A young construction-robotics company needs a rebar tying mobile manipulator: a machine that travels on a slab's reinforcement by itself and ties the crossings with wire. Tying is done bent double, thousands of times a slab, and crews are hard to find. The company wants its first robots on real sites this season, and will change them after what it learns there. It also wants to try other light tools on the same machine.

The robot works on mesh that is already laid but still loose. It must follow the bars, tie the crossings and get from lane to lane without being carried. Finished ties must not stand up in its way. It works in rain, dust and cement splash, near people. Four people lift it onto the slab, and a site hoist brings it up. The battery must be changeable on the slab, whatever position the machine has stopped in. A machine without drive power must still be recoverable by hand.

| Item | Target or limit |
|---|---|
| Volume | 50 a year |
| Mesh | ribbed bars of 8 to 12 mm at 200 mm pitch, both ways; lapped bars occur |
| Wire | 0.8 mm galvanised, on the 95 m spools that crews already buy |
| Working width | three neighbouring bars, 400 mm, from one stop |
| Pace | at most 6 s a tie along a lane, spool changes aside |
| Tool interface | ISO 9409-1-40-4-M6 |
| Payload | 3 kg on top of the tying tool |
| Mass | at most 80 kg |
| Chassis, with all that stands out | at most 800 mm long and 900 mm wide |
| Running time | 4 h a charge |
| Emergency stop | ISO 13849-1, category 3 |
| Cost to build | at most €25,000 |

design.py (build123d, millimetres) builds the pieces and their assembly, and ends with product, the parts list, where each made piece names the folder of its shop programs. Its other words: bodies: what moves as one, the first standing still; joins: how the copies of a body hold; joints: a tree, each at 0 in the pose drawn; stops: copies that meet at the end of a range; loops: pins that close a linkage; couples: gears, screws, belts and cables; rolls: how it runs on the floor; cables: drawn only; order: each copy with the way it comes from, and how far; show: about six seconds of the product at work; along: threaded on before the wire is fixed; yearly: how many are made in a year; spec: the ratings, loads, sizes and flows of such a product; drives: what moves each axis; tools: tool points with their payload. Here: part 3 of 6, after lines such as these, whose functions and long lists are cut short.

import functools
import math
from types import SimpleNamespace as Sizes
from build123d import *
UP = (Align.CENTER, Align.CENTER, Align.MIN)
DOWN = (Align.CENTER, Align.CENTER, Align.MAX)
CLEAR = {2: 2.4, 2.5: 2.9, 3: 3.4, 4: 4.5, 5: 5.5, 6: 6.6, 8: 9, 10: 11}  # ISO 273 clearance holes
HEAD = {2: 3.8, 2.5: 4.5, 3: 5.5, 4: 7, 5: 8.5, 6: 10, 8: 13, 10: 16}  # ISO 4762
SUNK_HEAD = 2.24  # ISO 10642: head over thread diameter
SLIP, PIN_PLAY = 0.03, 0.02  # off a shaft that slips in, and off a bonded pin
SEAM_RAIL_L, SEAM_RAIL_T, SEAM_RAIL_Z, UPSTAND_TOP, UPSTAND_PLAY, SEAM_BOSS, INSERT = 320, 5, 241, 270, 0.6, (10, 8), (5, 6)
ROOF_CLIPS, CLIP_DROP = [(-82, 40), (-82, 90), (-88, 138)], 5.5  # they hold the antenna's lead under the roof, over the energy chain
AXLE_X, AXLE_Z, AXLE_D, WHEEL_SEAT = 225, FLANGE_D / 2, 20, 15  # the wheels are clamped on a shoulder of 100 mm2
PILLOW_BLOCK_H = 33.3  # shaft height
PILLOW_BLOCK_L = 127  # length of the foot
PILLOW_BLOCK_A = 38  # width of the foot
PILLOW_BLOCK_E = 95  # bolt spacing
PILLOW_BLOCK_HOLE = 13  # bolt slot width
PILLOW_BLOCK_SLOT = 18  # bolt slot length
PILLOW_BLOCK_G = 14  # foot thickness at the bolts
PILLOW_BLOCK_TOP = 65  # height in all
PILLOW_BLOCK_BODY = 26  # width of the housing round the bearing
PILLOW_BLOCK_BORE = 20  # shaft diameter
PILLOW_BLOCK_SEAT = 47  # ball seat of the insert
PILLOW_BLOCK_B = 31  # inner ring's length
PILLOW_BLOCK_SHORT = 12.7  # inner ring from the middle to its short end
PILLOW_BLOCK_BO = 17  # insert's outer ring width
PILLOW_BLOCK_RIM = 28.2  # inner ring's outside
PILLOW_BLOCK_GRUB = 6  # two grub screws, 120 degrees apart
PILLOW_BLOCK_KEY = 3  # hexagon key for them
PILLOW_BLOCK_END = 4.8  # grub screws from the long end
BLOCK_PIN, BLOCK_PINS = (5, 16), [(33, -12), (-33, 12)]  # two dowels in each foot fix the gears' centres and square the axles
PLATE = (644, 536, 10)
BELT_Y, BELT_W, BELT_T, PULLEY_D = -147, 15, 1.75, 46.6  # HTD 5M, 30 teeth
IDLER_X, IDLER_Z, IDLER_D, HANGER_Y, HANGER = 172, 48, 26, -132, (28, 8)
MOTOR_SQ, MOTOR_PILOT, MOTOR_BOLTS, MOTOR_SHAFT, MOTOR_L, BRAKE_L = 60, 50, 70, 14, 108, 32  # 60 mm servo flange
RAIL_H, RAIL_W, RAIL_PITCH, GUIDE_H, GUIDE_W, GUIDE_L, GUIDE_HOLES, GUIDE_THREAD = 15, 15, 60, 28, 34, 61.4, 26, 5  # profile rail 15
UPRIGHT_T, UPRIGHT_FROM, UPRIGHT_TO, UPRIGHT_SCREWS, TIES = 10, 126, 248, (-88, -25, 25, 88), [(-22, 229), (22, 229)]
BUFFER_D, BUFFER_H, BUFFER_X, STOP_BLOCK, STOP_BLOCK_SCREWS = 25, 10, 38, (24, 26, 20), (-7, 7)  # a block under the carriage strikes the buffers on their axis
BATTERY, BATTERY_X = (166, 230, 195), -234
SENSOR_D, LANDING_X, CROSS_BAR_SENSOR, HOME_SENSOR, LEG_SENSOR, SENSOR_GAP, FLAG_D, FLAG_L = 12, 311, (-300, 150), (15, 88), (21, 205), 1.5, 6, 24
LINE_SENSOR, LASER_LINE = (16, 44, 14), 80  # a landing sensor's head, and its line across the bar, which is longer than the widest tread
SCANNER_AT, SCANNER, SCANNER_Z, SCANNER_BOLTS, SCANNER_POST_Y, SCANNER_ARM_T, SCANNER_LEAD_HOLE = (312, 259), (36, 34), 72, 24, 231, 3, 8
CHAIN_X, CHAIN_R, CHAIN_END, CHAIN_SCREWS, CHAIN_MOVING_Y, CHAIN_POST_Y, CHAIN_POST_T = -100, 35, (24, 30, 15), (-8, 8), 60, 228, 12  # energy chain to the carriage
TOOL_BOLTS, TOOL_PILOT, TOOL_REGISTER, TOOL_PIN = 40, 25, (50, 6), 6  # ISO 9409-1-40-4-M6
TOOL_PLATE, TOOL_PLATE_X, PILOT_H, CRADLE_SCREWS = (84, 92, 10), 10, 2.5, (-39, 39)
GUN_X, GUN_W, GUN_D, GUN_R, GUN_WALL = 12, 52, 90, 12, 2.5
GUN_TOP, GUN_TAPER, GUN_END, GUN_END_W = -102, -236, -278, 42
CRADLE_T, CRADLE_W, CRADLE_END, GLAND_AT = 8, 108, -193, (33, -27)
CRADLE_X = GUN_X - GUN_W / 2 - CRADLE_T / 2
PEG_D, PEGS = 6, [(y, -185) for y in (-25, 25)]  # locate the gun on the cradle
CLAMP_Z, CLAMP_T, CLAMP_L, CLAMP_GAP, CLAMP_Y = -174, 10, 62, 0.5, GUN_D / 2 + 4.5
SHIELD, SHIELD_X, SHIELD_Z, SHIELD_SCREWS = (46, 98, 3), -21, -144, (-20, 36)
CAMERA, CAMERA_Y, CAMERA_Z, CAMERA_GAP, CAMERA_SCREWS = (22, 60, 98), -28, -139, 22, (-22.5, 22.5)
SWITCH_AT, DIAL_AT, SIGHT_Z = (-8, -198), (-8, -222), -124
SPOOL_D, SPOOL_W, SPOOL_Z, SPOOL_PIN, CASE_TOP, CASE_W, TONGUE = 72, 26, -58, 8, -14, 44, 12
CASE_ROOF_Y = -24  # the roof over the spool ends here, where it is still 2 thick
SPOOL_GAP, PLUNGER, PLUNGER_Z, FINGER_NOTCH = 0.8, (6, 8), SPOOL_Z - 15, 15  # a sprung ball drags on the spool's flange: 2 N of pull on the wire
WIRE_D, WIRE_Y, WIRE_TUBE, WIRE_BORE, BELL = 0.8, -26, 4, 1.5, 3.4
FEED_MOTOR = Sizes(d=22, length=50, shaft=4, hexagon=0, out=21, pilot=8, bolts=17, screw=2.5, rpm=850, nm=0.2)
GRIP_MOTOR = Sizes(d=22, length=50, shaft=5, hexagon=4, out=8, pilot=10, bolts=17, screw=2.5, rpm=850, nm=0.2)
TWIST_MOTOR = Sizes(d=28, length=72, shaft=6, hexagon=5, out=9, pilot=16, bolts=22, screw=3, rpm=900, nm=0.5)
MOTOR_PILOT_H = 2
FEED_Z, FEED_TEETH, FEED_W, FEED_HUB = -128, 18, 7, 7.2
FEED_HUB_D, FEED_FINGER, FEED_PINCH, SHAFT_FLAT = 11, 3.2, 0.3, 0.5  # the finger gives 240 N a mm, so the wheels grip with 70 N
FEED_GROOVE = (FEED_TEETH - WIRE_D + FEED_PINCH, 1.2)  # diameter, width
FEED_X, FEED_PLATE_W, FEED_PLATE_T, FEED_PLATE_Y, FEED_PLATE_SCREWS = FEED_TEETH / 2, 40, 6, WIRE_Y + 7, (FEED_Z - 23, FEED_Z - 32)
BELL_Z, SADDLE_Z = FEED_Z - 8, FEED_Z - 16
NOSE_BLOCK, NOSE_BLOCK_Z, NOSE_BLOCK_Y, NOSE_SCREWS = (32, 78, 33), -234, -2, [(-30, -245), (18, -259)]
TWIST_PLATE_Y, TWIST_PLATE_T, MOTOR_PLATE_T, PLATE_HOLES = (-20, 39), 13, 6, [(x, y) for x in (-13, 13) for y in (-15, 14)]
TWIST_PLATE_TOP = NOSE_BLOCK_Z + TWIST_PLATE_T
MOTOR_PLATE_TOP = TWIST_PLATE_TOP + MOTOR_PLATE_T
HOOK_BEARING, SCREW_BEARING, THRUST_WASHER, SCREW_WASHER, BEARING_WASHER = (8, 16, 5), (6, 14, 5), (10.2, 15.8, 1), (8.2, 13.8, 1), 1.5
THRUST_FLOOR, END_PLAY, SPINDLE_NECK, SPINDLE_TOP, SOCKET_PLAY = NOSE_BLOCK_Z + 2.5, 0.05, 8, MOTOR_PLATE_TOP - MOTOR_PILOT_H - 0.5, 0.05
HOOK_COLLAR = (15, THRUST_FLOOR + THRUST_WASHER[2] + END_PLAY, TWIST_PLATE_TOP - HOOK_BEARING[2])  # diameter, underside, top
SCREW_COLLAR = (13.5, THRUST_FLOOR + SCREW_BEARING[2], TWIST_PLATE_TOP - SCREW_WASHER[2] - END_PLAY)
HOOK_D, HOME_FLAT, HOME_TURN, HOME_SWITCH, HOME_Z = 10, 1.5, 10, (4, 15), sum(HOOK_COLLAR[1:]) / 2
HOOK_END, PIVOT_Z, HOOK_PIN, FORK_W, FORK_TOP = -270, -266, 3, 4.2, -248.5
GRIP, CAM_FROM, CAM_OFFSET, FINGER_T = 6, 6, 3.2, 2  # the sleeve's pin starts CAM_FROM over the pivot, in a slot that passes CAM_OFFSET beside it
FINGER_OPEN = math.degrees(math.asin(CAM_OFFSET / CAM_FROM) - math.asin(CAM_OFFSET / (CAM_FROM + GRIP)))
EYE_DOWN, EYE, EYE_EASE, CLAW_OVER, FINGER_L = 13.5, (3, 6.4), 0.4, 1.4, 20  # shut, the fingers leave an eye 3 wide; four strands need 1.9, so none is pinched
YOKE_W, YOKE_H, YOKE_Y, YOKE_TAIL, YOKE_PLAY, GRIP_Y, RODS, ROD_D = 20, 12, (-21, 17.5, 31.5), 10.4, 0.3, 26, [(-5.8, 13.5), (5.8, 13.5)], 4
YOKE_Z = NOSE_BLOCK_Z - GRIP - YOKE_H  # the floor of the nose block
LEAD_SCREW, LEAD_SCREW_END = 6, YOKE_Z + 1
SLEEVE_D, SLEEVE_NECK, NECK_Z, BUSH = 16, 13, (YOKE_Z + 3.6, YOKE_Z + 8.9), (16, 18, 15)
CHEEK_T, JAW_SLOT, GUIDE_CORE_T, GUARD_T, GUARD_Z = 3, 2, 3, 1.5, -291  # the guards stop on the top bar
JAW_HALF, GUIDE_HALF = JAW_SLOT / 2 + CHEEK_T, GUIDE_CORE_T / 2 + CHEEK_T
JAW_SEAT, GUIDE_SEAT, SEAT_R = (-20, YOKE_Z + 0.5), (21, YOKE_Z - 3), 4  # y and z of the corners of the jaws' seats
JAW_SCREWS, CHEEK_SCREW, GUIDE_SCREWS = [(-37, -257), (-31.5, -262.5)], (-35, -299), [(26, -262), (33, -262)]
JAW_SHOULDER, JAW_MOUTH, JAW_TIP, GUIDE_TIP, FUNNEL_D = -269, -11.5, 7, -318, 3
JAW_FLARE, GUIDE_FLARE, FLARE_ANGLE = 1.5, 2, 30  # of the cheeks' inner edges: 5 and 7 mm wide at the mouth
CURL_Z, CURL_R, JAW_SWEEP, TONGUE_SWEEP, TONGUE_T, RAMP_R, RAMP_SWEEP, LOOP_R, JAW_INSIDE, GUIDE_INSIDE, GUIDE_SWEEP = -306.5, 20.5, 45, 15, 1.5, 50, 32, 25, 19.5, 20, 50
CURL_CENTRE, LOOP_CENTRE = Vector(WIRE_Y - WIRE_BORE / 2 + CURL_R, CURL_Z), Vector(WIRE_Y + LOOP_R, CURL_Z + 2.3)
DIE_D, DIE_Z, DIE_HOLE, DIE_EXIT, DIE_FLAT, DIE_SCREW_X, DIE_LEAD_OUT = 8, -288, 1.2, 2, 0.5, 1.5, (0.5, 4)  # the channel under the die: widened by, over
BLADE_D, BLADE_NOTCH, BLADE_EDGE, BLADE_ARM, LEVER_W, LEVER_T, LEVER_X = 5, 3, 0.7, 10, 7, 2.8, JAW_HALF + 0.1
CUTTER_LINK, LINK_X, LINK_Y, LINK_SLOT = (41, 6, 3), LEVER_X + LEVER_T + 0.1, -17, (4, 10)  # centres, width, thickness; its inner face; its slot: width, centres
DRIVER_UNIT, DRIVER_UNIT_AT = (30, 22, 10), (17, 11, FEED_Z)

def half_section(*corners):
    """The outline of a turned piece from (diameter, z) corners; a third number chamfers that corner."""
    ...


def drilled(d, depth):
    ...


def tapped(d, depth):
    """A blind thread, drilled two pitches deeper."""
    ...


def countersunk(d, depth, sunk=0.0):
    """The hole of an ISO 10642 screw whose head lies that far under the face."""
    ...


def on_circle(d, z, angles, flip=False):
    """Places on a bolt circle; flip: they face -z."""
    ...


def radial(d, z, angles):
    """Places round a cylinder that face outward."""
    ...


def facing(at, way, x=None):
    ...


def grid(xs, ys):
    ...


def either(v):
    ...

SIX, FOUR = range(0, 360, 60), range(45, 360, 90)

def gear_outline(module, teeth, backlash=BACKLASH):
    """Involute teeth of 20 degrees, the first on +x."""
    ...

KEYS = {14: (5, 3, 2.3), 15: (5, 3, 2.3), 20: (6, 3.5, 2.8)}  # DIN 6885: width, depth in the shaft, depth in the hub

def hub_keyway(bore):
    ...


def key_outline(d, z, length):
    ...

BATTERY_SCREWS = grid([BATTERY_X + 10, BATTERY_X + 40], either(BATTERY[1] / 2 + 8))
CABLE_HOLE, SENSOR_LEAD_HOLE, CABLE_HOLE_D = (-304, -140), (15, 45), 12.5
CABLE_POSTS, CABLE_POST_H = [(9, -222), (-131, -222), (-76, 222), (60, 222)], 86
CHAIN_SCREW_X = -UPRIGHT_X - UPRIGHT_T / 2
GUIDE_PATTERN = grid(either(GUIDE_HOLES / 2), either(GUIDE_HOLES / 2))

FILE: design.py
# ---------------------------------------------------------------- tool bracket
def make_tool_plate():
    with BuildPart() as plate:
        with BuildSketch():
            with Locations((TOOL_PLATE_X, 0)):
                RectangleRounded(*TOOL_PLATE[:2], 8)
        extrude(amount=-TOOL_PLATE[2])
        Cylinder((TOOL_PILOT - SLIP) / 2, PILOT_H, align=UP)
        with Locations(*on_circle(TOOL_BOLTS, -TOOL_PLATE[2], FOUR, True)):
            countersunk(6, TOOL_PLATE[2])
        with Locations(*[(CRADLE_X, y, 0) for y in CRADLE_SCREWS]):
            countersunk(4, TOOL_PLATE[2])
        with Locations((-TOOL_BOLTS / 2, 0, 0)):
            drilled(TOOL_PIN, TOOL_PLATE[2])
    return plate.part


def make_cradle():
    """x and y are the tool's y and z; the gun lies on the face toward +z."""
    top, half = -TOOL_PLATE[2], CRADLE_T / 2
    with BuildPart() as cradle:
        with BuildSketch():
            with Locations((0, (top + CRADLE_END) / 2)):
                RectangleRounded(CRADLE_W, top - CRADLE_END, 5)
            with Locations((-8, SPOOL_Z)):
                RectangleRounded(52, 62, 10, mode=Mode.SUBTRACT)
            with Locations((14, CAMERA_Z - 6)):
                RectangleRounded(48, 64, 10, mode=Mode.SUBTRACT)
        extrude(amount=half, both=True)
        with Locations(*[facing((y, top, 0), (0, 1, 0)) for y in CRADLE_SCREWS]):
            tapped(4, 7)
        with Locations(*[facing((-CRADLE_W / 2, SHIELD_Z + z, 0), (-1, 0, 0)) for z in SHIELD_SCREWS]):
            tapped(3, 8)
        with Locations(*[(CAMERA_Y, CAMERA_Z + z, half) for z in CAMERA_SCREWS]):
            countersunk(3, CRADLE_T)
        with Locations(*[(y, CLAMP_Z, half) for y in either(CLAMP_Y)]):
            drilled(4, CRADLE_T)
        with Locations(*[(*peg, half) for peg in PEGS]):
            drilled(PEG_D, CRADLE_T)
        with Locations((*GLAND_AT, half)):
            drilled(12, CRADLE_T)
    return cradle.part


CLAMP_BACK = GUN_X - GUN_W / 2 + CLAMP_GAP
CLAMP_SCREWS = [facing((CLAMP_BACK + CLAMP_L, y, 0), (1, 0, 0)) for y in either(CLAMP_Y)]


def make_gun_clamp():
    """Its legs stop short of the cradle, so that two screws draw the gun against it. They are driven from the gun's side, where nothing hides them."""
    with BuildPart() as clamp:
        with BuildSketch() as outline:
            with Locations((CLAMP_BACK, 0)):
                Rectangle(CLAMP_L, CRADLE_W, align=(Align.MIN, Align.CENTER))
                fillet(outline.vertices().group_by(Axis.X)[-1], 1)
            with Locations((GUN_X - GUN_R, 0)):
                RectangleRounded(GUN_W + 2 * GUN_R, GUN_D + 0.4, GUN_R, mode=Mode.SUBTRACT)
        extrude(amount=CLAMP_T / 2, both=True)
        with Locations(*CLAMP_SCREWS):
            drilled(CLEAR[4], CLAMP_L)
    return clamp.part


def make_shield():
    with BuildPart() as shield:
        with BuildSketch():
            RectangleRounded(*SHIELD[:2], 4)
        extrude(amount=-SHIELD[2])
        with Locations(*[(CRADLE_X - SHIELD_X, z, 0) for z in SHIELD_SCREWS]):
            countersunk(3, SHIELD[2])
    return shield.part


# ---------------------------------------------------------------- gun
# Screws of a shell: y, z and how far out the face lies that they draw it against
SHELL_SCREWS = [*[(y, z, NOSE_BLOCK[0] / 2 + GUARD_T) for y, z in NOSE_SCREWS], *[(FEED_PLATE_Y, z, FEED_PLATE_W / 2) for z in FEED_PLATE_SCREWS], (0, GUN_TOP - TONGUE / 2, FEED_PLATE_W / 2)]


def gun_form(wall=0.0):
    with BuildPart() as form:
        for z, w in ((GUN_TOP, GUN_W), (GUN_TAPER, GUN_W), (GUN_END, GUN_END_W)):
            with BuildSketch(Plane.XY.offset(z)):
                RectangleRounded(w - 2 * wall, GUN_D - 2 * wall, GUN_R - wall)
        loft(ruled=True)
    return form.part


def gun_shell(side):
    outside, room = gun_form(), gun_form(GUN_WALL)
    with BuildPart() as shell:
        add(outside)
        add(room, mode=Mode.SUBTRACT)
        seats = [facing((side * x, y, z), (side, 0, 0)) for y, z, x in SHELL_SCREWS]
        with Locations(*seats):
            Cylinder(5, 8, align=UP)
        add(outside, mode=Mode.INTERSECT)
        with BuildSketch(Plane.XY.offset(SADDLE_Z)):
            with Locations((0, WIRE_Y + 3.5)):
                Rectangle(9, WIRE_Y + 4.5 + GUN_D / 2 - GUN_WALL, align=(Align.CENTER, Align.MAX))  # the saddle of the wire tube
            with Locations((0, WIRE_Y)):
                Circle(WIRE_TUBE / 2 + 0.15, mode=Mode.SUBTRACT)
        extrude(amount=2.5, both=True)
        if side > 0:
            with Locations(*DRIVER_SCREWS):
                Cylinder(3.5, 7.5, align=DOWN)
                drilled(2.3, 7.5)
        else:
            with Locations(*[facing((-GUN_W / 2, *peg), (-1, 0, 0)) for peg in PEGS]):
                Cylinder(PEG_D / 2 - 0.1, 4, align=UP)
        with Locations(*seats):
            Cylinder(CLEAR[3] / 2, 10, align=UP, mode=Mode.SUBTRACT)
            with Locations((0, 0, GUN_WALL)):
                Cylinder(3.2, 10, align=UP, mode=Mode.SUBTRACT)
        with BuildSketch(Plane.XZ.offset(GUN_D / 2)):
            with Locations((0, SIGHT_Z)):
                SlotOverall(36, 7, rotation=90)  # shows the wire between the feed wheels
            with Locations(SWITCH_AT, DIAL_AT):
                Circle(4.2)
        extrude(amount=-GUN_WALL, mode=Mode.SUBTRACT)
        split(bisect_by=Plane.YZ, keep=Keep.TOP if side > 0 else Keep.BOTTOM)
    return shell.part


DRIVER_PLACE = facing(DRIVER_UNIT_AT, (-1, 0, 0), (0, 1, 0))
DRIVER_SCREWS = [DRIVER_PLACE * Pos(x, 0, 0) for x in either(DRIVER_UNIT[0] / 2 + 5)]


def make_gun_shell_right():
    return gun_shell(1)


def make_gun_shell_left():
    return gun_shell(-1)


def make_spool_case():
    with BuildPart() as case:
        with BuildSketch(Plane.XY.offset(GUN_TOP)):
            RectangleRounded(GUN_W, GUN_D, GUN_R)
        extrude(amount=3)
        with BuildSketch(Plane.YZ) as cheek:
            with Locations((0, (GUN_TOP + CASE_TOP) / 2)):
                Rectangle(GUN_D - 2, CASE_TOP - GUN_TOP)
            fillet(cheek.vertices().group_by(Axis.Y)[-1].sort_by(Axis.X)[0], 30)
        extrude(amount=CASE_W / 2, both=True)
        with BuildSketch(Plane.XY.offset(GUN_TOP)):
            RectangleRounded(FEED_PLATE_W, GUN_D - 8, 8)
        extrude(amount=-TONGUE)
        with BuildSketch(Plane.YZ):
            with Locations((-9, SPOOL_Z)):
                RectangleRounded(GUN_D + 10, SPOOL_D + 8, 3)  # the spool goes in from the front
            with Locations((CASE_ROOF_Y, SPOOL_Z)):
                Rectangle(GUN_D / 2, CASE_TOP - SPOOL_Z, align=(Align.MAX, Align.MIN))
        extrude(amount=SPOOL_W / 2 + SPOOL_GAP, both=True, mode=Mode.SUBTRACT)
        with Locations(facing((-SPOOL_W / 2 - 0.1, 0, SPOOL_Z), (1, 0, 0))):
            Cylinder(8, SPOOL_GAP, align=DOWN)  # the ball pushes the spool's hub against this boss
        with BuildSketch(Plane.YZ):
            with Locations((0, SPOOL_Z)):
                Circle(SPOOL_PIN / 2 + 0.15)
                with PolarLocations(22, 4, 45):
                    Circle(9)
            with Locations((2 - GUN_D / 2, SPOOL_Z)):
                Circle(FINGER_NOTCH)
        extrude(amount=CASE_W, both=True, mode=Mode.SUBTRACT)
        with Locations(facing((CASE_W / 2, 0, PLUNGER_Z), (1, 0, 0))):
            drilled(PLUNGER[0] + 0.1, CASE_W / 2)
        with Locations(facing((-CASE_W / 2, *GLAND_AT), (-1, 0, 0))):
            drilled(8, 10)
        with Locations((-8, 33, GUN_TOP + 5)):
            drilled(8, TONGUE + 5)  # the leads' way into the shells
        with Locations((0, WIRE_Y, GUN_TOP + 4)):
            Cone(1.2, 6, TONGUE + 4, align=DOWN, mode=Mode.SUBTRACT)  # the wire's funnel
        with Locations(*[facing((side * FEED_PLATE_W / 2, 0, GUN_TOP - TONGUE / 2), (side, 0, 0)) for side in (1, -1)]):
            drilled(2.3, 10)
    return case.part


def motor_screws(motor, z):
    return on_circle(motor.bolts, z, (0, 180))


def motor_holes(motor, t, bore=None):
    drilled(bore or motor.pilot, t)
    with Locations(*motor_screws(motor, 0)):
        countersunk(motor.screw, t)

def make_feed_plate():
    """x and y are the gun's x and z. The slim finger is the spring that presses the idler wheel on the wire."""
    half, low, root = FEED_PLATE_W / 2, FEED_PLATE_SCREWS[1] - 4, FEED_PLATE_SCREWS[0] + 4
    left, right = FEED_X - FEED_FINGER / 2, FEED_X + FEED_FINGER / 2
    with BuildPart() as plate:
        with BuildSketch() as outline:
            Polygon((-half, low), (half, low), (half, root), (right, root), (right, FEED_Z - 4), (FEED_X + 4, FEED_Z - 4), (FEED_X + 4, FEED_Z + 4), (FEED_X - 4, FEED_Z + 4),
                    (FEED_X - 4, FEED_Z - 4), (left, FEED_Z - 4), (left, root), (0, root), (0, FEED_Z + 13), (-half, FEED_Z + 13), align=None)
            fillet(outline.vertices().filter_by(lambda v: abs(v.X - FEED_X) < 2 or abs(v.X) < 1), 2.2)
        extrude(amount=FEED_PLATE_T / 2, both=True)
        with Locations(Pos(-FEED_X, FEED_Z, FEED_PLATE_T / 2) * Rot(0, 0, 90)):
            motor_holes(FEED_MOTOR, FEED_PLATE_T)
        with Locations((FEED_X, FEED_Z, FEED_PLATE_T / 2)):
            drilled(3, FEED_PLATE_T)
        with Locations(*[facing((side * half, z, 0), (side, 0, 0)) for side in (1, -1) for z in FEED_PLATE_SCREWS]):
            tapped(3, 8.5)
    return plate.part


FEED_SCREW_TURN = 90
FEED_SCREW = radial(FEED_HUB_D, -(FEED_W + FEED_HUB) / 2, [FEED_SCREW_TURN])[0]


def make_feed_wheel(bore=FEED_MOTOR.shaft):
    """z = 0 is the wire's groove; its toothed floor bites the wire between two wheels."""
    outline, floor, half = gear_outline(1, FEED_TEETH), FEED_GROOVE[0], FEED_GROOVE[1] / 2
    with BuildPart() as wheel:
        with Locations((0, 0, -FEED_W / 2)):
            add(Solid.extrude(outline.face(), (0, 0, FEED_W)))
            Cylinder(FEED_HUB_D / 2, FEED_HUB, align=DOWN)
        revolve(half_section((floor, -half), (30, -half), (30, half), (floor, half)), Axis.Z, mode=Mode.SUBTRACT)
        Cylinder(bore / 2, 40, mode=Mode.SUBTRACT)
        with Locations(FEED_SCREW):
            drilled(3, FEED_HUB_D / 2)
    return wheel.part


WIRE_TUBE_L = BELL_Z - YOKE_Z


def make_wire_tube():
    """Its bell mouth lies close under the feed wheels, and its foot on the jaw's funnel."""
    with BuildPart() as tube:
        revolve(half_section((WIRE_BORE, 0), (WIRE_TUBE, 0), (WIRE_TUBE, WIRE_TUBE_L), (WIRE_BORE, WIRE_TUBE_L, (BELL - WIRE_BORE) / 2)), Axis.Z)
    return tube.part


HOME_PLACE = Rot(0, 0, HOME_TURN) * facing((0, -HOOK_COLLAR[0] / 2, HOME_Z), (0, -1, 0))  # turned, so that the switch's lead passes the wire tube


def spindle_plate(z, thick):
    """The guide rods line it up with the nose block."""
    with BuildPart() as plate:
        with BuildSketch(Plane.XY.offset(z)):
            with Locations((0, sum(TWIST_PLATE_Y) / 2)):
                RectangleRounded(NOSE_BLOCK[0], TWIST_PLATE_Y[1] - TWIST_PLATE_Y[0], 3)
            for d, spots in ((CLEAR[3], PLATE_HOLES), (ROD_D, RODS)):
                with Locations(*spots):
                    Circle(d / 2, mode=Mode.SUBTRACT)
        extrude(amount=thick)
    return plate.part


def make_twist_plate():
    """The collars of hook and lead screw turn in its recesses, whose floors take the tie's and the yoke's pull."""
    blank = spindle_plate(NOSE_BLOCK_Z, TWIST_PLATE_T)
    with BuildPart() as plate:
        add(blank)
        for y, shank, recess in ((0, HOOK_D, HOOK_BEARING[1]), (GRIP_Y, LEAD_SCREW, SCREW_BEARING[1])):
            with Locations((0, y, TWIST_PLATE_TOP)):
                drilled(shank + 0.5, TWIST_PLATE_T)
                drilled(recess, TWIST_PLATE_TOP - THRUST_FLOOR)
        with Locations(HOME_PLACE * Pos(0, 0, HOME_SWITCH[1])):
            drilled(HOME_SWITCH[0], HOME_SWITCH[1])
    return plate.part


def make_motor_plate():
    """Carries the twist and the grip motor, and takes the sleeve's upward push on the hook."""
    blank = spindle_plate(TWIST_PLATE_TOP, MOTOR_PLATE_T)
    with BuildPart() as plate:
        add(blank)
        for motor, y in ((TWIST_MOTOR, 0), (GRIP_MOTOR, GRIP_Y)):
            with Locations(Pos(0, y, TWIST_PLATE_TOP) * Rot(180, 0, 0)):
                motor_holes(motor, MOTOR_PLATE_T, SPINDLE_NECK + 0.6)
            with Locations((0, y, MOTOR_PLATE_TOP)):
                drilled(motor.pilot, MOTOR_PILOT_H + 0.2)
    return plate.part


NOSE_FRONT, NOSE_BACK, NOSE_END = NOSE_BLOCK_Y - NOSE_BLOCK[1] / 2, NOSE_BLOCK_Y + NOSE_BLOCK[1] / 2, NOSE_BLOCK_Z - NOSE_BLOCK[2]
DIE_SCREW = facing((NOSE_FRONT, DIE_Z, DIE_SCREW_X), (-1, 0, 0))  # in the jaw
LINK_SLOT_X = LINK_X + CUTTER_LINK[2] + 0.1 - LINK_SLOT[0] / 2  # its outer wall keeps link and blade in
# The jaws' seats: the corner, the way to the block's end, half the jaw's thickness, its screws
JAW_SEATS = [(JAW_SEAT, -1, JAW_HALF, JAW_SCREWS), (GUIDE_SEAT, 1, GUIDE_HALF, GUIDE_SCREWS)]


def yoke_pocket():
    front, back = YOKE_Y[0] - 1.5, YOKE_Y[2] + 1.5
    with BuildSketch(Plane.XY.offset(YOKE_Z)) as pocket:
        with Locations((0, (front + back) / 2)):
            RectangleRounded(YOKE_W + 2 * YOKE_PLAY, back - front, 3.2)
    return pocket.sketch


def jaw_seat(corner, way, x):
    """The outline of a jaw's seat, run on past the block's end and underside."""
    with BuildSketch(Plane.YZ.offset(x)) as seat:
        with Locations((corner[0] + 15 * way, corner[1] - 13)):
            RectangleRounded(30, 26, SEAT_R)
    return seat.sketch


def make_nose_block():
    """The yoke slides in its pocket, the cutter's link passes its floor, and the jaws are screwed into seats at its ends."""
    with BuildPart() as block:
        with BuildSketch(Plane.XY.offset(NOSE_BLOCK_Z)):
            with Locations((0, NOSE_BLOCK_Y)):
                RectangleRounded(*NOSE_BLOCK[:2], 5)
        extrude(amount=-NOSE_BLOCK[2])
        extrude(yoke_pocket(), NOSE_BLOCK_Z - YOKE_Z, dir=(0, 0, 1), mode=Mode.SUBTRACT)
        with BuildSketch(Plane.XY.offset(NOSE_END)):
            with Locations((LINK_SLOT_X, LINK_Y)):
                SlotCenterToCenter(LINK_SLOT[1], LINK_SLOT[0], rotation=90)
        extrude(amount=NOSE_BLOCK[2], mode=Mode.SUBTRACT)
        for corner, way, half, spots in JAW_SEATS:
            extrude(jaw_seat(corner, way, half), NOSE_BLOCK[0], dir=(-1, 0, 0), mode=Mode.SUBTRACT)
            with Locations(*[facing((half, *spot), (-1, 0, 0)) for spot in spots]):
                tapped(3, 8)
        with Locations((0, 0, YOKE_Z)):
            drilled(BUSH[1], BUSH[2])
            with Locations(*RODS):
                drilled(ROD_D, BUSH[2])
        with Locations((0, WIRE_Y, NOSE_BLOCK_Z)):
            drilled(WIRE_TUBE + 0.05, NOSE_BLOCK_Z - YOKE_Z)
        with Locations(*[(x, y, NOSE_BLOCK_Z) for x, y in PLATE_HOLES], *[facing((side * NOSE_BLOCK[0] / 2, y, z), (side, 0, 0)) for side in (1, -1) for y, z in NOSE_SCREWS]):
            tapped(3, 7)
    return block.part


CAM_Z = PIVOT_Z + CAM_FROM


def finger_fork(width):
    """The slot in which the fingers swing, through spindle and sleeve."""
    with BuildSketch(Plane.YZ) as fork:
        with Locations((0, HOOK_END)):
            SlotOverall(2 * (FORK_TOP - HOOK_END), width, rotation=90)
    return fork.sketch


def spindle_outline(collar, shank, end):
    """The corners of a neck, a collar and a shank."""
    (d, under, top), neck = collar, SPINDLE_NECK - PIN_PLAY
    return [(0, SPINDLE_TOP), (neck, SPINDLE_TOP, 0.3), (neck, top), (d, top, 0.2), (d, under, 0.2), (shank, under), (shank, end, 0.6), (0, end)]


def socket_size(motor):
    """Across flats, and depth: the shaft ends half a millimetre short of the floor."""
    return motor.hexagon + SOCKET_PLAY, SPINDLE_TOP - MOTOR_PLATE_TOP + motor.out + 0.5


def hexagon_socket(motor):
    """What the broach and the drill before it take out of a neck."""
    across, depth = socket_size(motor)
    with BuildPart() as socket:
        with BuildSketch(Plane.XY.offset(SPINDLE_TOP)):
            RegularPolygon(across / 2, 6, major_radius=False)
        extrude(amount=-depth)
        with Locations((0, 0, SPINDLE_TOP)):
            Cylinder(across / 2 + SOCKET_PLAY, depth + 2, align=DOWN)
            Cone(across / 2, 0.6 * across, 0.1 * across, align=DOWN)
    return socket.part


HOOK_OUTLINE, SCREW_OUTLINE = spindle_outline(HOOK_COLLAR, HOOK_D - 0.04, HOOK_END), spindle_outline(SCREW_COLLAR, LEAD_SCREW, LEAD_SCREW_END)


def make_lead_screw():
    socket = hexagon_socket(GRIP_MOTOR)
    with BuildPart() as screw:
        revolve(half_section(*SCREW_OUTLINE), Axis.Z)
        add(socket, mode=Mode.SUBTRACT)
    return screw.part


def make_twist_hook():
    """The spindle. A proximity switch finds the flat on its collar, which is the place where the open fingers let the wire through."""
    socket = hexagon_socket(TWIST_MOTOR)
    with BuildPart() as hook:
        revolve(half_section(*HOOK_OUTLINE), Axis.Z)
        add(socket, mode=Mode.SUBTRACT)
        with Locations(HOME_PLACE):
            Box(HOOK_COLLAR[0], HOOK_COLLAR[0], 2 * HOME_FLAT, mode=Mode.SUBTRACT)
        extrude(finger_fork(FORK_W), HOOK_D, both=True, mode=Mode.SUBTRACT)
        with BuildSketch(Plane.XZ):
            with Locations((0, CAM_Z + GRIP / 2)):
                SlotCenterToCenter(GRIP, HOOK_PIN + 0.1, rotation=90)
            with Locations((0, PIVOT_Z)):
                Circle(HOOK_PIN / 2)
        extrude(amount=HOOK_D, both=True, mode=Mode.SUBTRACT)
    return hook.part


CAM_SLOT = Vector(0, CAM_FROM).rotate(Axis.Z, -FINGER_OPEN), Vector(0, CAM_FROM + GRIP)  # the pin's places in a finger, open and closed


def eye_notch():
    with BuildSketch() as notch:
        with Locations((EYE[0] / 2, -EYE_DOWN)):
            RectangleRounded(3 * EYE[0], EYE[1], EYE[0] / 2, align=(Align.MAX, Align.CENTER))
    return notch.sketch


def make_hook_finger(eased=True):
    """Drawn closed, about its pivot. The claws of two pass each other and shut the wraps loosely in an eye, whose edges are eased."""
    back, top, lip = 5.5, CAM_FROM + GRIP + 3.5, EYE[1] / 2 + 1 - EYE_DOWN
    with BuildPart() as finger:
        with BuildSketch() as outline:
            Polygon((-3.5, top), (-3.5, -3), (-CLAW_OVER, lip), (-CLAW_OVER, -FINGER_L), (back, -FINGER_L), (back, CAM_FROM), (2.8, top), align=None)
            fillet(outline.vertices().filter_by(lambda v: v.Y == top or v.X == back), 3)
            add(eye_notch(), mode=Mode.SUBTRACT)
            with Locations((CAM_SLOT[0] + CAM_SLOT[1]) / 2):
                SlotCenterToCenter((CAM_SLOT[1] - CAM_SLOT[0]).length + 0.4, HOOK_PIN + 0.2, rotation=Vector(1, 0).get_angle(CAM_SLOT[1] - CAM_SLOT[0]), mode=Mode.SUBTRACT)
            Circle(HOOK_PIN / 2 + 0.01, mode=Mode.SUBTRACT)
        extrude(amount=FINGER_T / 2, both=True)
        if eased:
            in_eye = lambda edge: abs(edge.center().Y + EYE_DOWN) < EYE[1] / 2 + 0.01 and edge.center().X < EYE[0]
            chamfer(finger.edges().filter_by(Axis.Z, reverse=True).filter_by(in_eye), EYE_EASE)
    return finger.part


def make_hook_sleeve():
    d, top = SLEEVE_D - 0.04, YOKE_Z + YOKE_H - 0.3
    with BuildPart() as sleeve:
        revolve(half_section((HOOK_D, HOOK_END, 0.3), (d, HOOK_END, 0.5), (d, NECK_Z[0]), (SLEEVE_NECK, NECK_Z[0]), (SLEEVE_NECK, NECK_Z[1]), (d, NECK_Z[1]), (d, top, 0.3), (HOOK_D, top, 0.3)), Axis.Z)
        extrude(finger_fork(FORK_W + 0.4), SLEEVE_D, both=True, mode=Mode.SUBTRACT)
        with Locations(facing((0, SLEEVE_D, CAM_Z), (0, 1, 0))):
            drilled(HOOK_PIN, 2 * SLEEVE_D)
    return sleeve.part


YOKE_PIN, YOKE_PIN_L = Vector(LINK_X - 0.1, LINK_Y, YOKE_Z + YOKE_H / 2), 12  # where it leaves the yoke


def yoke_outline():
    (front, waist, back), half, tail, root = YOKE_Y, YOKE_W / 2, YOKE_TAIL / 2, LINK_Y + 5.5
    with BuildSketch(Plane.XY.offset(YOKE_Z)) as outline:
        Polygon((-half, front), (YOKE_PIN.X, front), (YOKE_PIN.X, root), (half, root), (half, waist), (tail, waist), (tail, back), (-tail, back), (-tail, waist), (-half, waist), align=None)
        fillet(outline.vertices().filter_by(lambda v: v.X < half or v.Y > 0), 2.1)
        with Locations((-half, 0)):
            SlotCenterToCenter(YOKE_W, SLEEVE_NECK + 0.4, mode=Mode.SUBTRACT)
        with Locations(*RODS):
            Circle(ROD_D / 2 + 0.02, mode=Mode.SUBTRACT)
        with Locations((0, GRIP_Y)):
            Circle(LEAD_SCREW / 2, mode=Mode.SUBTRACT)
    return outline.sketch


def make_grip_yoke():
    """Its tail is the lead screw's nut, its side takes the sleeve's neck, and a pin at its front carries the cutter's link."""
    half, outline = YOKE_W / 2, yoke_outline()
    with BuildPart() as yoke:
        extrude(outline, YOKE_H, dir=(0, 0, 1))
        for z, way in ((NECK_Z[0] + 0.1, -1), (NECK_Z[1] - 0.1, 1)):
            with BuildSketch(Plane.XY.offset(z)):
                with Locations((-half, 0)):
                    SlotCenterToCenter(YOKE_W, SLEEVE_D + 0.6)
            extrude(amount=way * YOKE_H, mode=Mode.SUBTRACT)
        with Locations(facing(YOKE_PIN, (1, 0, 0))):
            drilled(HOOK_PIN, YOKE_W)
    return yoke.part


def cutter_angles(lift):
    """The blade's lever over the level and the link off the plumb, with the yoke lifted so far."""
    reach, link = Vector(LINK_Y - WIRE_Y, YOKE_PIN.Z + lift - DIE_Z), CUTTER_LINK[0]
    lever = Vector(1, 0).get_angle(reach) - math.degrees(math.acos((BLADE_ARM ** 2 + reach.length ** 2 - link ** 2) / (2 * BLADE_ARM * reach.length)))
    return lever, math.degrees(math.asin((BLADE_ARM * math.cos(math.radians(lever)) - reach.X) / link))


(LEVER_OPEN, LINK_OPEN), (LEVER_SHUT, LINK_SHUT) = cutter_angles(0), cutter_angles(GRIP)


def make_cutter_die(bore=BLADE_D):
    """z runs across the gun and y up the wire, which is sheared where it enters the bore. A set screw bears on the flat."""
    d = DIE_D - 0.1
    with BuildPart() as die:
        revolve(half_section((bore, -JAW_HALF), (d, -JAW_HALF, 0.3), (d, JAW_HALF, 0.3), (bore, JAW_HALF)), Axis.Z)
        with Locations((-DIE_D / 2, 0, DIE_SCREW_X)):
            Box(2 * DIE_FLAT, DIE_D, 4, mode=Mode.SUBTRACT)
        with Locations(facing((0, d / 2, 0), (0, 1, 0))):
            CounterSinkHole(DIE_HOLE / 2, 1.3, d / 2, 90)
        with Locations(facing((0, -d / 2, 0), (0, -1, 0))):
            drilled(DIE_EXIT, d / 2)
    return die.part


def lever_outline():
    with BuildSketch(Plane.XY.offset(LEVER_X)) as outline:
        with Locations(Rot(0, 0, LEVER_OPEN)):
            with Locations((BLADE_ARM / 2, 0)):
                SlotCenterToCenter(BLADE_ARM, LEVER_W)
            with Locations((BLADE_ARM, 0)):
                Circle(HOOK_PIN / 2 + 0.05, mode=Mode.SUBTRACT)
    return outline.sketch


def make_cutter_blade(d=BLADE_D - 0.02):
    """Drawn open. The wire passes its notch, whose upper edge sweeps over the die's small hole; the lower one turns away, so no slug is cut."""
    lever = lever_outline()
    with BuildPart() as blade:
        extrude(lever, LEVER_T, dir=(0, 0, 1))
        with Locations((0, 0, LEVER_X)):
            Cylinder(d / 2, LEVER_X + JAW_HALF, align=DOWN)
        with BuildSketch(Plane.XZ):
            with Locations((BLADE_EDGE - BLADE_D, 0)):
                SlotOverall(2 * BLADE_D, BLADE_NOTCH)
        extrude(amount=BLADE_D, both=True, mode=Mode.SUBTRACT)
    return blade.part


def make_cutter_link():
    """It hangs from the yoke's pin, at its origin."""
    length, width, thick = CUTTER_LINK
    with BuildPart() as link:
        with BuildSketch():
            with Locations((0, -length / 2)):
                SlotCenterToCenter(length, width, rotation=90)
            with Locations((0, 0), (0, -length)):
                Circle(HOOK_PIN / 2 + 0.01, mode=Mode.SUBTRACT)
        extrude(amount=thick)
    return link.part


def round_about(centre, r, angle):
    return centre + Vector(r, 0).rotate(Axis.Z, angle)


def on_curl(r, angle):
    return round_about(CURL_CENTRE, r, 180 + angle)


def on_loop(r, angle):
    return round_about(LOOP_CENTRE, r, angle)


def jaw_holes(spots, d=CLEAR[3]):
    with Locations(*spots):
        Circle(d / 2, mode=Mode.SUBTRACT)


def flare(plate, z, wanted, depth):
    """Opens those edges of the face at z like a funnel."""
    face = plate.faces().filter_by(Plane.XY).filter_by(lambda f: abs(f.center().Z - z) < 1e-6).sort_by(SortBy.AREA)[-1]
    chamfer(face.edges().filter_by(wanted), depth / math.tan(math.radians(FLARE_ANGLE)), depth, reference=face)


def jaw_outline(lower_hole=3, die_hole=DIE_D):
    """x and y are the gun's y and z."""
    side, knee, tip = JAW_SEAT[0], (NOSE_FRONT, CURL_Z + 3), on_curl(CURL_R + JAW_TIP, JAW_SWEEP)
    with BuildSketch() as outline:
        with BuildLine():
            Polyline(tip, CURL_CENTRE, (JAW_MOUTH, LOOP_CENTRE.Y), (JAW_MOUTH, JAW_SHOULDER), (side, JAW_SHOULDER), (side, YOKE_Z), (NOSE_FRONT, YOKE_Z), knee)
            TangentArc(knee, tip, tangent=(0, -1))
        make_face()
        inside, corner = outline.vertices().filter_by(lambda v: abs(v.X - side) < 1e-6).sort_by(Axis.Y)
        fillet(corner, SEAT_R)
        fillet(outline.vertices().sort_by_distance(inside)[0], 2)
        with Locations(LOOP_CENTRE):
            Circle(JAW_INSIDE, mode=Mode.SUBTRACT)
        jaw_holes(JAW_SCREWS)
        jaw_holes([CHEEK_SCREW], lower_hole)
        jaw_holes([(WIRE_Y, DIE_Z)], die_hole)
    return outline.sketch


def jaw_mouth(edge):
    """The edges over which the returning wire comes in."""
    middle = edge @ 0.5
    return abs(middle.X - JAW_MOUTH) < 1e-6 or abs(math.hypot(middle.X - LOOP_CENTRE.X, middle.Y - LOOP_CENTRE.Y) - JAW_INSIDE) < 1e-6


def wire_funnel():
    with Locations(facing((WIRE_Y, YOKE_Z, 0), (0, -1, 0))):
        Cone(FUNNEL_D / 2, 0, FUNNEL_D / 2 / math.tan(math.radians(30)), align=UP, mode=Mode.SUBTRACT)


def tongue_outline():
    """The tongue bends the fresh wire with its back, and leads the returning wraps into the curl with its hollow ramp."""
    inner, top = CURL_R - WIRE_BORE, YOKE_Z + 2
    ramp = lambda angle: round_about(on_curl(inner - TONGUE_T, 0) + (RAMP_R, 0), RAMP_R, 180 + angle)
    with BuildSketch() as tongue:
        with BuildLine():
            Line((on_curl(inner, 0).X, top), on_curl(inner, 0))
            RadiusArc(on_curl(inner, 0), on_curl(inner, TONGUE_SWEEP), -inner)
            Line(on_curl(inner, TONGUE_SWEEP), ramp(4))
            RadiusArc(ramp(4), ramp(-RAMP_SWEEP), RAMP_R)
            Polyline(ramp(-RAMP_SWEEP), (ramp(-RAMP_SWEEP).X, top), (on_curl(inner, 0).X, top))
        make_face()
        fillet(tongue.vertices().filter_by_position(Axis.Y, CURL_Z - 10, CURL_Z - 1), 0.3)
    return tongue.sketch


# The channel's mouth under the die: from a little to each side of the wire to its middle
DIE_MOUTH = [(Vector(WIRE_Y + side * DIE_LEAD_OUT[0], DIE_Z - DIE_D / 2 + 0.5), Vector(WIRE_Y, DIE_Z - DIE_D / 2 - DIE_LEAD_OUT[1])) for side in (-1, 1)]


def make_jaw_core():
    """z is the gun's x. Its side is milled away JAW_SLOT deep, but for the outer wall and the tongue; the wire runs between these two."""
    wall, outline, tongue = on_curl(CURL_R, 0).X, jaw_outline(), tongue_outline()
    with BuildPart() as core:
        extrude(Pos(0, 0, -JAW_SLOT / 2) * outline, JAW_SLOT + CHEEK_T, dir=(0, 0, 1))
        with BuildSketch():
            with Locations(CURL_CENTRE):
                Circle(CURL_R)
            with Locations((wall, CURL_Z)):
                Rectangle(2 * CURL_R, YOKE_Z + 1 - CURL_Z, align=(Align.MIN, Align.MIN))
            add(tongue, mode=Mode.SUBTRACT)
            for start, end in DIE_MOUTH:
                SlotCenterPoint((start + end) / 2, end, WIRE_BORE)
        extrude(amount=JAW_SLOT / 2, both=True, mode=Mode.SUBTRACT)
        flare(core, JAW_SLOT / 2, jaw_mouth, JAW_FLARE)
        with Locations(DIE_SCREW):
            drilled(3, WIRE_Y - NOSE_FRONT)
        wire_funnel()
    return core.part


def make_jaw_cheek():
    """Covers the core's channel."""
    outline = jaw_outline(CLEAR[3], DIE_D + 0.2)
    with BuildPart() as cheek:
        extrude(Pos(0, 0, -JAW_HALF) * outline, CHEEK_T, dir=(0, 0, 1))
        flare(cheek, -JAW_SLOT / 2, jaw_mouth, JAW_FLARE)
        wire_funnel()
    return cheek.part


def guide_outline(r, mouth):
    """x and y are the gun's y and z. r: the radius of the inner edge; mouth: where that edge begins."""
    (side, top), nose = GUIDE_SEAT, (on_loop(LOOP_R, GUIDE_SWEEP).X + 1, GUN_END - 2)
    with BuildSketch() as outline:
        with BuildLine():
            Polyline(on_loop(r, 0), (mouth, GUIDE_TIP), (NOSE_BACK - 5, GUIDE_TIP), (NOSE_BACK, GUARD_Z), (NOSE_BACK, top - 0.5), (side, top - 0.5), (side, GUN_END + 4), nose, on_loop(r, GUIDE_SWEEP))
            RadiusArc(on_loop(r, GUIDE_SWEEP), on_loop(r, 0), r)
        make_face()
        fillet(outline.vertices().filter_by(lambda v: abs(v.X - side) < 1e-6), SEAT_R)
        jaw_holes(GUIDE_SCREWS)
    return outline.sketch


def make_guide_core():
    """Its slanted mouth catches the wire's end, and its arc turns it between the open fingers."""
    outline = guide_outline(LOOP_R + WIRE_D / 2, NOSE_BACK - 7)
    with BuildPart() as core:
        extrude(outline, GUIDE_CORE_T / 2, both=True)
    return core.part


def guide_mouth(edge):
    middle = edge @ 0.5
    return middle.Y < GUIDE_TIP + 1e-6 or (middle.Y < on_loop(GUIDE_INSIDE, GUIDE_SWEEP).Y and middle.X < on_loop(GUIDE_INSIDE, 0).X + 1e-6)


def guide_cheek(side):
    outline = guide_outline(GUIDE_INSIDE, on_loop(GUIDE_INSIDE, 0).X)
    with BuildPart() as cheek:
        extrude(Pos(0, 0, side * GUIDE_CORE_T / 2) * outline, CHEEK_T, dir=(0, 0, side))
        flare(cheek, side * GUIDE_CORE_T / 2, guide_mouth, GUIDE_FLARE)
    return cheek.part


def make_guide_cheek_right():
    return guide_cheek(1)


def make_guide_cheek_left():
    return guide_cheek(-1)


def make_nose_guard():
    """x and y are the gun's y and z. An ear inside the shell reaches the front screw."""
    ear, top = NOSE_SCREWS[0][0] - 5, NOSE_SCREWS[0][1] + 5
    with BuildPart() as guard:
        with BuildSketch() as outline:
            Polygon((ear, top), (ear, YOKE_Z), (-25, NOSE_END), (-25, GUARD_Z + 5), (-21, GUARD_Z), (21, GUARD_Z), (25, GUARD_Z + 5), (25, YOKE_Z), (-20, top), align=None)
            fillet(outline.vertices(), 3)
            with Locations(*NOSE_SCREWS):
                Circle(CLEAR[3] / 2, mode=Mode.SUBTRACT)
            with Locations(*grid((-12, -4, 4, 12), [GUARD_Z + 9])):
                SlotOverall(11, 4, rotation=90, mode=Mode.SUBTRACT)
        extrude(amount=GUARD_T / 2, both=True)
    return guard.part


# ---------------------------------------------------------------- bought parts
def make_ring(bore, d, length):
    with BuildPart() as ring:
        Cylinder(d / 2, length, align=UP)
        if bore:
            Cylinder(bore / 2, length, align=UP, mode=Mode.SUBTRACT)
    return ring.part


def make_screw(standard, d, length):
    tip, head = [(d, -length, 0.1 * d), (0, -length)], SUNK_HEAD * d
    top, corners = {"ISO4762": (d, [(HEAD[d], d, 0.1 * d), (HEAD[d], 0), (d, 0)]), "ISO10642": (0, [(head, 0), (d, (d - head) / 2)]), "ISO4026": (0, [(d, 0)]),
                    "ISO7380": (0.55 * d, [(0.8 * d, 0.55 * d), (1.55 * d, 0.32 * d), (1.75 * d, 0.1 * d), (1.75 * d, 0), (d, 0)])}[standard]
    with BuildPart() as screw:
        revolve(half_section((0, top), *corners, *tip), Axis.Z)
        with BuildSketch(Plane.XY.offset(top)):
            RegularPolygon(d * (0.4 if standard == "ISO4762" else 0.28), 6, major_radius=False)
        extrude(amount=-0.45 * d, mode=Mode.SUBTRACT)
    return screw.part


def make_tapping_screw(length):
    with BuildPart() as screw:
        revolve(half_section((0, 2.4), (3.6, 2.4), (5.5, 1.4), (5.5, 0), (2.9, 0), (2.9, 2.3 - length), (0.6, -length), (0, -length)), Axis.Z)
        with Locations((0, 0, 2.4), Pos(0, 0, 2.4) * Rot(0, 0, 90)):
            Box(3, 0.7, 1.4, align=DOWN, mode=Mode.SUBTRACT)
    return screw.part


def make_nut(d, across, high):
    with BuildPart() as nut:
        with BuildSketch():
            RegularPolygon(across / 2, 6, major_radius=False)
            Circle(d / 2, mode=Mode.SUBTRACT)
        extrude(amount=high)
    return nut.part


def make_insert():
    with BuildPart() as insert:
        Cylinder(INSERT[0] / 2, INSERT[1], align=DOWN)
        drilled(4, INSERT[1])
    return insert.part


def make_knurled_nut():
    with BuildPart() as nut:
        revolve(half_section((6, 0), (12, 0), (12, 7.8), (24, 7.8, 0.5), (24, 13.8, 0.5), (6, 13.8)), Axis.Z)
    return nut.part


def make_key(width, length):
    with BuildPart() as key:
        with BuildSketch():
            SlotOverall(length, width)
        extrude(amount=width)
    return key.part


def make_inner_ring(bore, d, width):
    return make_ring(bore, bore + 0.32 * (d - bore), width)


def make_outer_ring(bore, d, width):
    return make_ring(bore + 0.32 * (d - bore) + 0.2, d, width)


def make_gear_motor(brake=False):
    """Planetary stage, brushless motor, encoder and brake behind a 60 mm flange on z = 0."""
    length = MOTOR_L + BRAKE_L * brake
    with BuildPart() as motor:
        with BuildSketch():
            RectangleRounded(MOTOR_SQ, MOTOR_SQ, 3)
        extrude(amount=-12)
        Cylinder(MOTOR_SQ / 2 - 1, length, align=DOWN)
        with BuildSketch(Plane.XY.offset(-52)):
            RectangleRounded(MOTOR_SQ, MOTOR_SQ, 8)
        extrude(amount=64 - length)
        Cylinder((MOTOR_PILOT - SLIP) / 2, 3, align=UP)
        with Locations((0, 0, 3)):
            drilled(17.2, 20)
        with Locations(*on_circle(MOTOR_BOLTS, 0, FOUR)):
            drilled(5, 12)
    return motor.part


def make_gear_motor_shaft():
    with BuildPart() as shaft:
        revolve(half_section((0, -16.9), (17, -16.9), (17, UPRIGHT_T + 0.5), (MOTOR_SHAFT - SLIP, UPRIGHT_T + 0.5), (MOTOR_SHAFT - SLIP, 31, 0.5), (0, 31)), Axis.Z)
        extrude(key_outline(MOTOR_SHAFT, 21, 18), KEYS[MOTOR_SHAFT][0])
    return shaft.part


def make_small_motor(m):
    with BuildPart() as body:
        revolve(half_section((m.shaft + 0.1, MOTOR_PILOT_H), (m.pilot - SLIP, MOTOR_PILOT_H), (m.pilot - SLIP, 0), (m.d, 0, 0.3), (m.d, -0.4 * m.length), (m.d - 1, -0.4 * m.length), (m.d - 1, -m.length, 1),
                             (0, -m.length), (0, -8), (m.shaft + 0.1, -8)), Axis.Z)
        with Locations(*motor_screws(m, 0)):
            drilled(m.screw, 6)
    return body.part


def make_small_motor_shaft(m):
    """It ends in a hexagon, or has a flat."""
    d = m.shaft - SLIP
    with BuildPart() as shaft:
        revolve(half_section((0, -7.9), (d, -7.9), (d, m.out, 0.5), (0, m.out)), Axis.Z)
        with BuildSketch(Plane.XY.offset(MOTOR_PILOT_H)):
            Circle(d)
            if m.hexagon:
                RegularPolygon(m.hexagon / 2, 6, major_radius=False, mode=Mode.SUBTRACT)
            else:
                split(bisect_by=Plane.YZ.offset(d / 2 - SHAFT_FLAT))
        extrude(amount=m.out, mode=Mode.SUBTRACT)
    return shaft.part


def make_plunger():
    """z = 0 is the face that the ball presses on; it is drawn pushed in by half its stroke."""
    d, length = PLUNGER
    with BuildPart() as plunger:
        revolve(half_section((0, SPOOL_GAP), (d, SPOOL_GAP, 0.3), (d, SPOOL_GAP + length, 0.3), (0, SPOOL_GAP + length)), Axis.Z)
        with Locations((0, 0, 2.5)):
            Sphere(2.5)
    return plunger.part


def make_rail(length, from_below=False):
    with BuildPart() as rail:
        Box(length, RAIL_W, RAIL_H, align=UP)
        with Locations(*[(0, y, 7) for y in either(RAIL_W / 2)]):
            Box(length, 4, 4, mode=Mode.SUBTRACT)
        with GridLocations(RAIL_PITCH, 1, int(length / RAIL_PITCH) + 1, 1):
            if from_below:
                Cylinder(2.5, 9, align=UP, mode=Mode.SUBTRACT)
            else:
                with Locations((0, 0, RAIL_H)):
                    drilled(CLEAR[4], RAIL_H)
                    drilled(7.5, 5.3)
    return rail.part


def make_guide_block():
    with BuildPart() as block:
        with Locations((0, 0, 4.3)):
            Box(39.4, GUIDE_W, GUIDE_H - 4.3, align=UP)
            Box(GUIDE_L, GUIDE_W - 1, GUIDE_H - 5.3, align=UP)
        Box(GUIDE_L, RAIL_W + 0.1, RAIL_H + 0.05, align=UP, mode=Mode.SUBTRACT)
        with Locations(*[(0, y, 7) for y in either(RAIL_W / 2)]):
            Box(GUIDE_L, 3.9, 3.9)
        with Locations(*[(x, y, GUIDE_H) for x, y in GUIDE_PATTERN]):
            drilled(4, GUIDE_THREAD)
    return block.part


def make_pillow_block_housing():
    hub = PILLOW_BLOCK_TOP - PILLOW_BLOCK_H
    with BuildPart() as housing:
        with BuildSketch():
            RectangleRounded(PILLOW_BLOCK_L, PILLOW_BLOCK_A, 0.3 * PILLOW_BLOCK_A)
        extrude(amount=PILLOW_BLOCK_G)
        fillet(housing.edges().group_by(Axis.Z)[-1], 2)
        with BuildSketch(Plane.XZ):
            with Locations((0, PILLOW_BLOCK_H)):
                Circle(hub)
            Polygon((-1.12 * hub, 0.5 * PILLOW_BLOCK_G), (1.12 * hub, 0.5 * PILLOW_BLOCK_G), (hub, PILLOW_BLOCK_H), (-hub, PILLOW_BLOCK_H), align=None)
        extrude(amount=PILLOW_BLOCK_BODY / 2, both=True)
        split(bisect_by=Plane.XY)  # nothing hangs below the foot
        with Locations(Pos(0, 0, PILLOW_BLOCK_H) * Rot(0, 40, 0)):  # the grease nipple
            Cylinder(3.5, hub + 3, align=(Align.CENTER, Align.CENTER, Align.MIN))
            Cylinder(2.2, hub + 7, align=(Align.CENTER, Align.CENTER, Align.MIN))
        with Locations((0, 0, PILLOW_BLOCK_H)):
            Sphere(PILLOW_BLOCK_SEAT / 2 + 0.2, mode=Mode.SUBTRACT)  # the insert swivels in this seat
        with Locations((0, PILLOW_BLOCK_BODY / 2, PILLOW_BLOCK_H)):
            Box(PILLOW_BLOCK_BO + 0.6, PILLOW_BLOCK_BODY, PILLOW_BLOCK_SEAT + 0.4, mode=Mode.SUBTRACT)  # the insert goes in here, turned on edge
        Box(1.7 * hub, PILLOW_BLOCK_A - 14, 0.6 * PILLOW_BLOCK_G, mode=Mode.SUBTRACT)  # hollow below
        with BuildSketch():
            with Locations((-PILLOW_BLOCK_E / 2, 0), (PILLOW_BLOCK_E / 2, 0)):
                SlotOverall(PILLOW_BLOCK_SLOT, PILLOW_BLOCK_HOLE)
        extrude(amount=PILLOW_BLOCK_G, mode=Mode.SUBTRACT)
        with Locations(*[Pos(x, y, 0) * Rot(180, 0, 0) for x, y in BLOCK_PINS]):
            drilled(BLOCK_PIN[0], BLOCK_PIN[1] / 2 + 1)
    return housing.part


def make_pillow_block_outer_ring():
    with BuildPart() as ring:
        Sphere(PILLOW_BLOCK_SEAT / 2)
        Cylinder(PILLOW_BLOCK_SEAT, PILLOW_BLOCK_BO, mode=Mode.INTERSECT)
        Cylinder(PILLOW_BLOCK_RIM / 2 + 0.05, PILLOW_BLOCK_BO, mode=Mode.SUBTRACT)
        with Locations((0, 0, -PILLOW_BLOCK_BO / 2), (0, 0, PILLOW_BLOCK_BO / 2)):
            Cylinder(0.2 * PILLOW_BLOCK_RIM + 0.3 * PILLOW_BLOCK_SEAT, 2.4, mode=Mode.SUBTRACT)  # the seals lie a little deep
    return Location((0, 0, PILLOW_BLOCK_H), (90, 0, 0)) * ring.part


def make_pillow_block_inner_ring():
    with BuildPart() as ring:
        Cylinder(PILLOW_BLOCK_RIM / 2, PILLOW_BLOCK_B, align=(Align.CENTER, Align.CENTER, Align.MIN))
        chamfer(ring.edges().filter_by(GeomType.CIRCLE), 0.6)
        Cylinder(PILLOW_BLOCK_BORE / 2, 3 * PILLOW_BLOCK_B, mode=Mode.SUBTRACT)
        for turn in (80, -160):
            side = Pos(0, 0, PILLOW_BLOCK_B - PILLOW_BLOCK_END) * Rot(0, 0, turn) * Pos(PILLOW_BLOCK_RIM / 2, 0, 0) * Rot(0, 90, 0)
            with Locations(side):
                Cylinder(PILLOW_BLOCK_GRUB / 2, 1.6, mode=Mode.SUBTRACT)  # a grub screw, just under the surface
            with BuildSketch(Plane(side)):
                RegularPolygon(PILLOW_BLOCK_KEY / math.sqrt(3), 6)
            extrude(amount=-3, mode=Mode.SUBTRACT)
    return Location((0, PILLOW_BLOCK_SHORT, PILLOW_BLOCK_H), (90, 0, 0)) * ring.part


PULLEY_SCREW = radial(33, 14, [90])[0]


def make_pulley():
    """z = 0 is the middle of the teeth."""
    with BuildPart() as pulley:
        revolve(half_section((AXLE_D + 0.02, -10), (51, -10), (51, -8.5), (PULLEY_D, -8.5), (PULLEY_D, 8.5), (51, 8.5), (51, 10), (33, 10), (33, 18), (AXLE_D + 0.02, 18)), Axis.Z)
        with PolarLocations(PULLEY_D / 2 - 0.6, 30, 6):
            Cylinder(1.55, 17, mode=Mode.SUBTRACT)
        hub_keyway(AXLE_D)
        with Locations(PULLEY_SCREW):
            drilled(5, 16)
    return pulley.part


def belt_side(out):
    """The outline that lies so far outside the belt's toothed side; x and y are the robot's x and z."""
    r, q = PULLEY_D / 2 + out, IDLER_D / 2 + BELT_T - out
    axle, idler = Vector(AXLE_X, AXLE_Z), Vector(IDLER_X, IDLER_Z)
    way = (idler - axle).normalized().rotate(Axis.Z, math.degrees(math.acos((r + q) / (idler - axle).length)))
    with BuildSketch() as side:
        with BuildLine():
            Line((0, AXLE_Z + r), (AXLE_X, AXLE_Z + r))
            ThreePointArc((AXLE_X, AXLE_Z + r), (AXLE_X + r, AXLE_Z), axle + way * r)
            Line(axle + way * r, idler - way * q)
            RadiusArc(idler - way * q, (IDLER_X, IDLER_Z + q), -q)
            Line((IDLER_X, IDLER_Z + q), (0, IDLER_Z + q))
            mirror(about=Plane.YZ)
        make_face()
    return side.sketch


def make_belt():
    with BuildPart() as belt:
        extrude(belt_side(BELT_T) - belt_side(0), BELT_W / 2, both=True)
    return belt.part


IDLER_OUT = HANGER_Y - HANGER[1] / 2 - BELT_Y  # from the hanger's face to the middle of the belt

def make_idler_stud():
    with BuildPart() as stud:
        revolve(half_section((0, -17), (8, -17, 0.8), (8, 0), (16, 0), (16, IDLER_OUT - 9), (12, IDLER_OUT - 9), (12, IDLER_OUT + 9), (16, IDLER_OUT + 9), (16, IDLER_OUT + 11), (0, IDLER_OUT + 11)), Axis.Z)
    return stud.part


def make_idler_roller():
    return make_ring(12.1, IDLER_D, 17.8)


def make_buffer():
    with BuildPart() as buffer:
        revolve(half_section((0, -9), (6, -9, 0.6), (6, 0), (BUFFER_D, 0), (BUFFER_D, BUFFER_H, 1), (0, BUFFER_H)), Axis.Z)
    return buffer.part


def make_grommet():
    with BuildPart() as grommet:
        revolve(half_section((8.5, 2), (16, 2, 0.5), (16, 0), (CABLE_HOLE_D + 0.3, 0), (CABLE_HOLE_D + 0.3, -PLATE[2], 0.5), (8.5, -PLATE[2])), Axis.Z)
    return grommet.part


def make_cable_post():
    with BuildPart() as post:
        revolve(half_section((0, -8), (4, -8, 0.4), (4, 0), (7, 0), (7, CABLE_POST_H), (0, CABLE_POST_H)), Axis.Z)
        with Locations(Pos(0, 0, CABLE_POST_H) * Rot(0, 90, 0)):
            Cylinder(12.2, 7.5)
            Cylinder(11, 7.5, mode=Mode.SUBTRACT)
    return post.part


def make_cable_clip():
    """It hangs under z = 0; the lead runs along y."""
    with BuildPart() as clip:
        Box(14, 14, CLIP_DROP - 2.5, align=DOWN)
        with Locations(Pos(0, 0, -CLIP_DROP) * Rot(90, 0, 0)):
            Cylinder(3, 8)
            Cylinder(1.7, 8, mode=Mode.SUBTRACT)
    return clip.part


CHAIN_FLOOR = 3


def make_chain_end():
    width, length, high = CHAIN_END
    with BuildPart() as end:
        Box(width, length, high, align=UP)
        with Locations((0, 0, CHAIN_FLOOR)):
            Box(width - 4, length, high, align=UP, mode=Mode.SUBTRACT)
        with Locations(*[(CHAIN_SCREW_X - CHAIN_X, y, CHAIN_FLOOR) for y in CHAIN_SCREWS]):
            countersunk(3, CHAIN_FLOOR)
    return end.part


def make_o_ring(bore, cord):
    with BuildPart() as ring:
        Torus((bore + cord) / 2, cord / 2)
    return ring.part


def make_unit(length, width, high, hole=CLEAR[4]):
    """A boxed electrical unit with two lugs, cooling ribs and a row of terminals on top."""
    with BuildPart() as unit:
        Box(length + 20, width * 0.7, 3, align=UP)
        Box(length, width, high * 0.9, align=UP)
        with Locations((0, -width / 4, 0)):
            Box(length * 0.8, width / 4, high, align=UP)
        with Locations((0, width / 4, high * 0.9)):
            with GridLocations(length / 8, 1, 7, 1):
                Box(length / 16, width / 3, high / 20, align=DOWN, mode=Mode.SUBTRACT)
        with Locations(*[(x, 0, 3) for x in either(length / 2 + 5)]):
            drilled(hole, 3)
    return unit.part


def make_battery():
    with BuildPart() as battery:
        Box(BATTERY[0], BATTERY[1], BATTERY[2] - 10, align=UP)
        fillet(battery.edges().filter_by(Axis.Z), 8)
        with Locations((25, 0, 0)):
            Box(50, BATTERY[1] + 32, 4, align=UP)
        with Locations(*[(50, y, 0) for y in either(90)]):
            Cylinder(8, BATTERY[2], align=UP)
        with Locations(*[(x - BATTERY_X, y, 4) for x, y in BATTERY_SCREWS]):
            drilled(CLEAR[6], 4)
    return battery.part


def make_arm_controller():
    with BuildPart() as controller:
        Cylinder(32, 3, align=UP)
        Box(46, 40, 26, align=UP)
        Cylinder(7, 26, align=UP, mode=Mode.SUBTRACT)
        with Locations(*[(0, y, 3) for y in either(27)]):
            drilled(CLEAR[3], 3)
    return controller.part


def make_barrel_sensor():
    with BuildPart() as sensor:
        revolve(half_section((0, 0), (SENSOR_D, 0, 0.6), (SENSOR_D, -32), (10, -32), (10, -40), (0, -40)), Axis.Z)
    return sensor.part


LANDING_STEM = 28


def make_landing_sensor():
    """Its head lies under z = 0, and its stem goes up through the base plate."""
    with BuildPart() as sensor:
        Box(*LINE_SENSOR, align=DOWN)
        fillet(sensor.edges().filter_by(Axis.Z), 3)
        revolve(half_section((0, 0), (SENSOR_D, 0), (SENSOR_D, LANDING_STEM - 8), (10, LANDING_STEM - 8), (10, LANDING_STEM), (0, LANDING_STEM)), Axis.Z)
        with Locations((0, 0, -LINE_SENSOR[2])):
            Box(LINE_SENSOR[0] - 6, LINE_SENSOR[1] - 8, 1, align=UP, mode=Mode.SUBTRACT)  # its window
    return sensor.part


SCANNER_THREADS = [Pos(x, 0, 0) for x in either(SCANNER_BOLTS / 2)]


def make_scanner():
    """It hangs under z = 0; the beam leaves through the waist."""
    d, high = SCANNER
    with BuildPart() as scanner:
        revolve(half_section((0, 0), (d, 0, 0.5), (d, -12), (d - 4, -12), (d - 6, -24), (d - 2, -24), (d - 2, -high, 3), (0, -high)), Axis.Z)
        with Locations(*SCANNER_THREADS):
            drilled(3, 6)
    return scanner.part
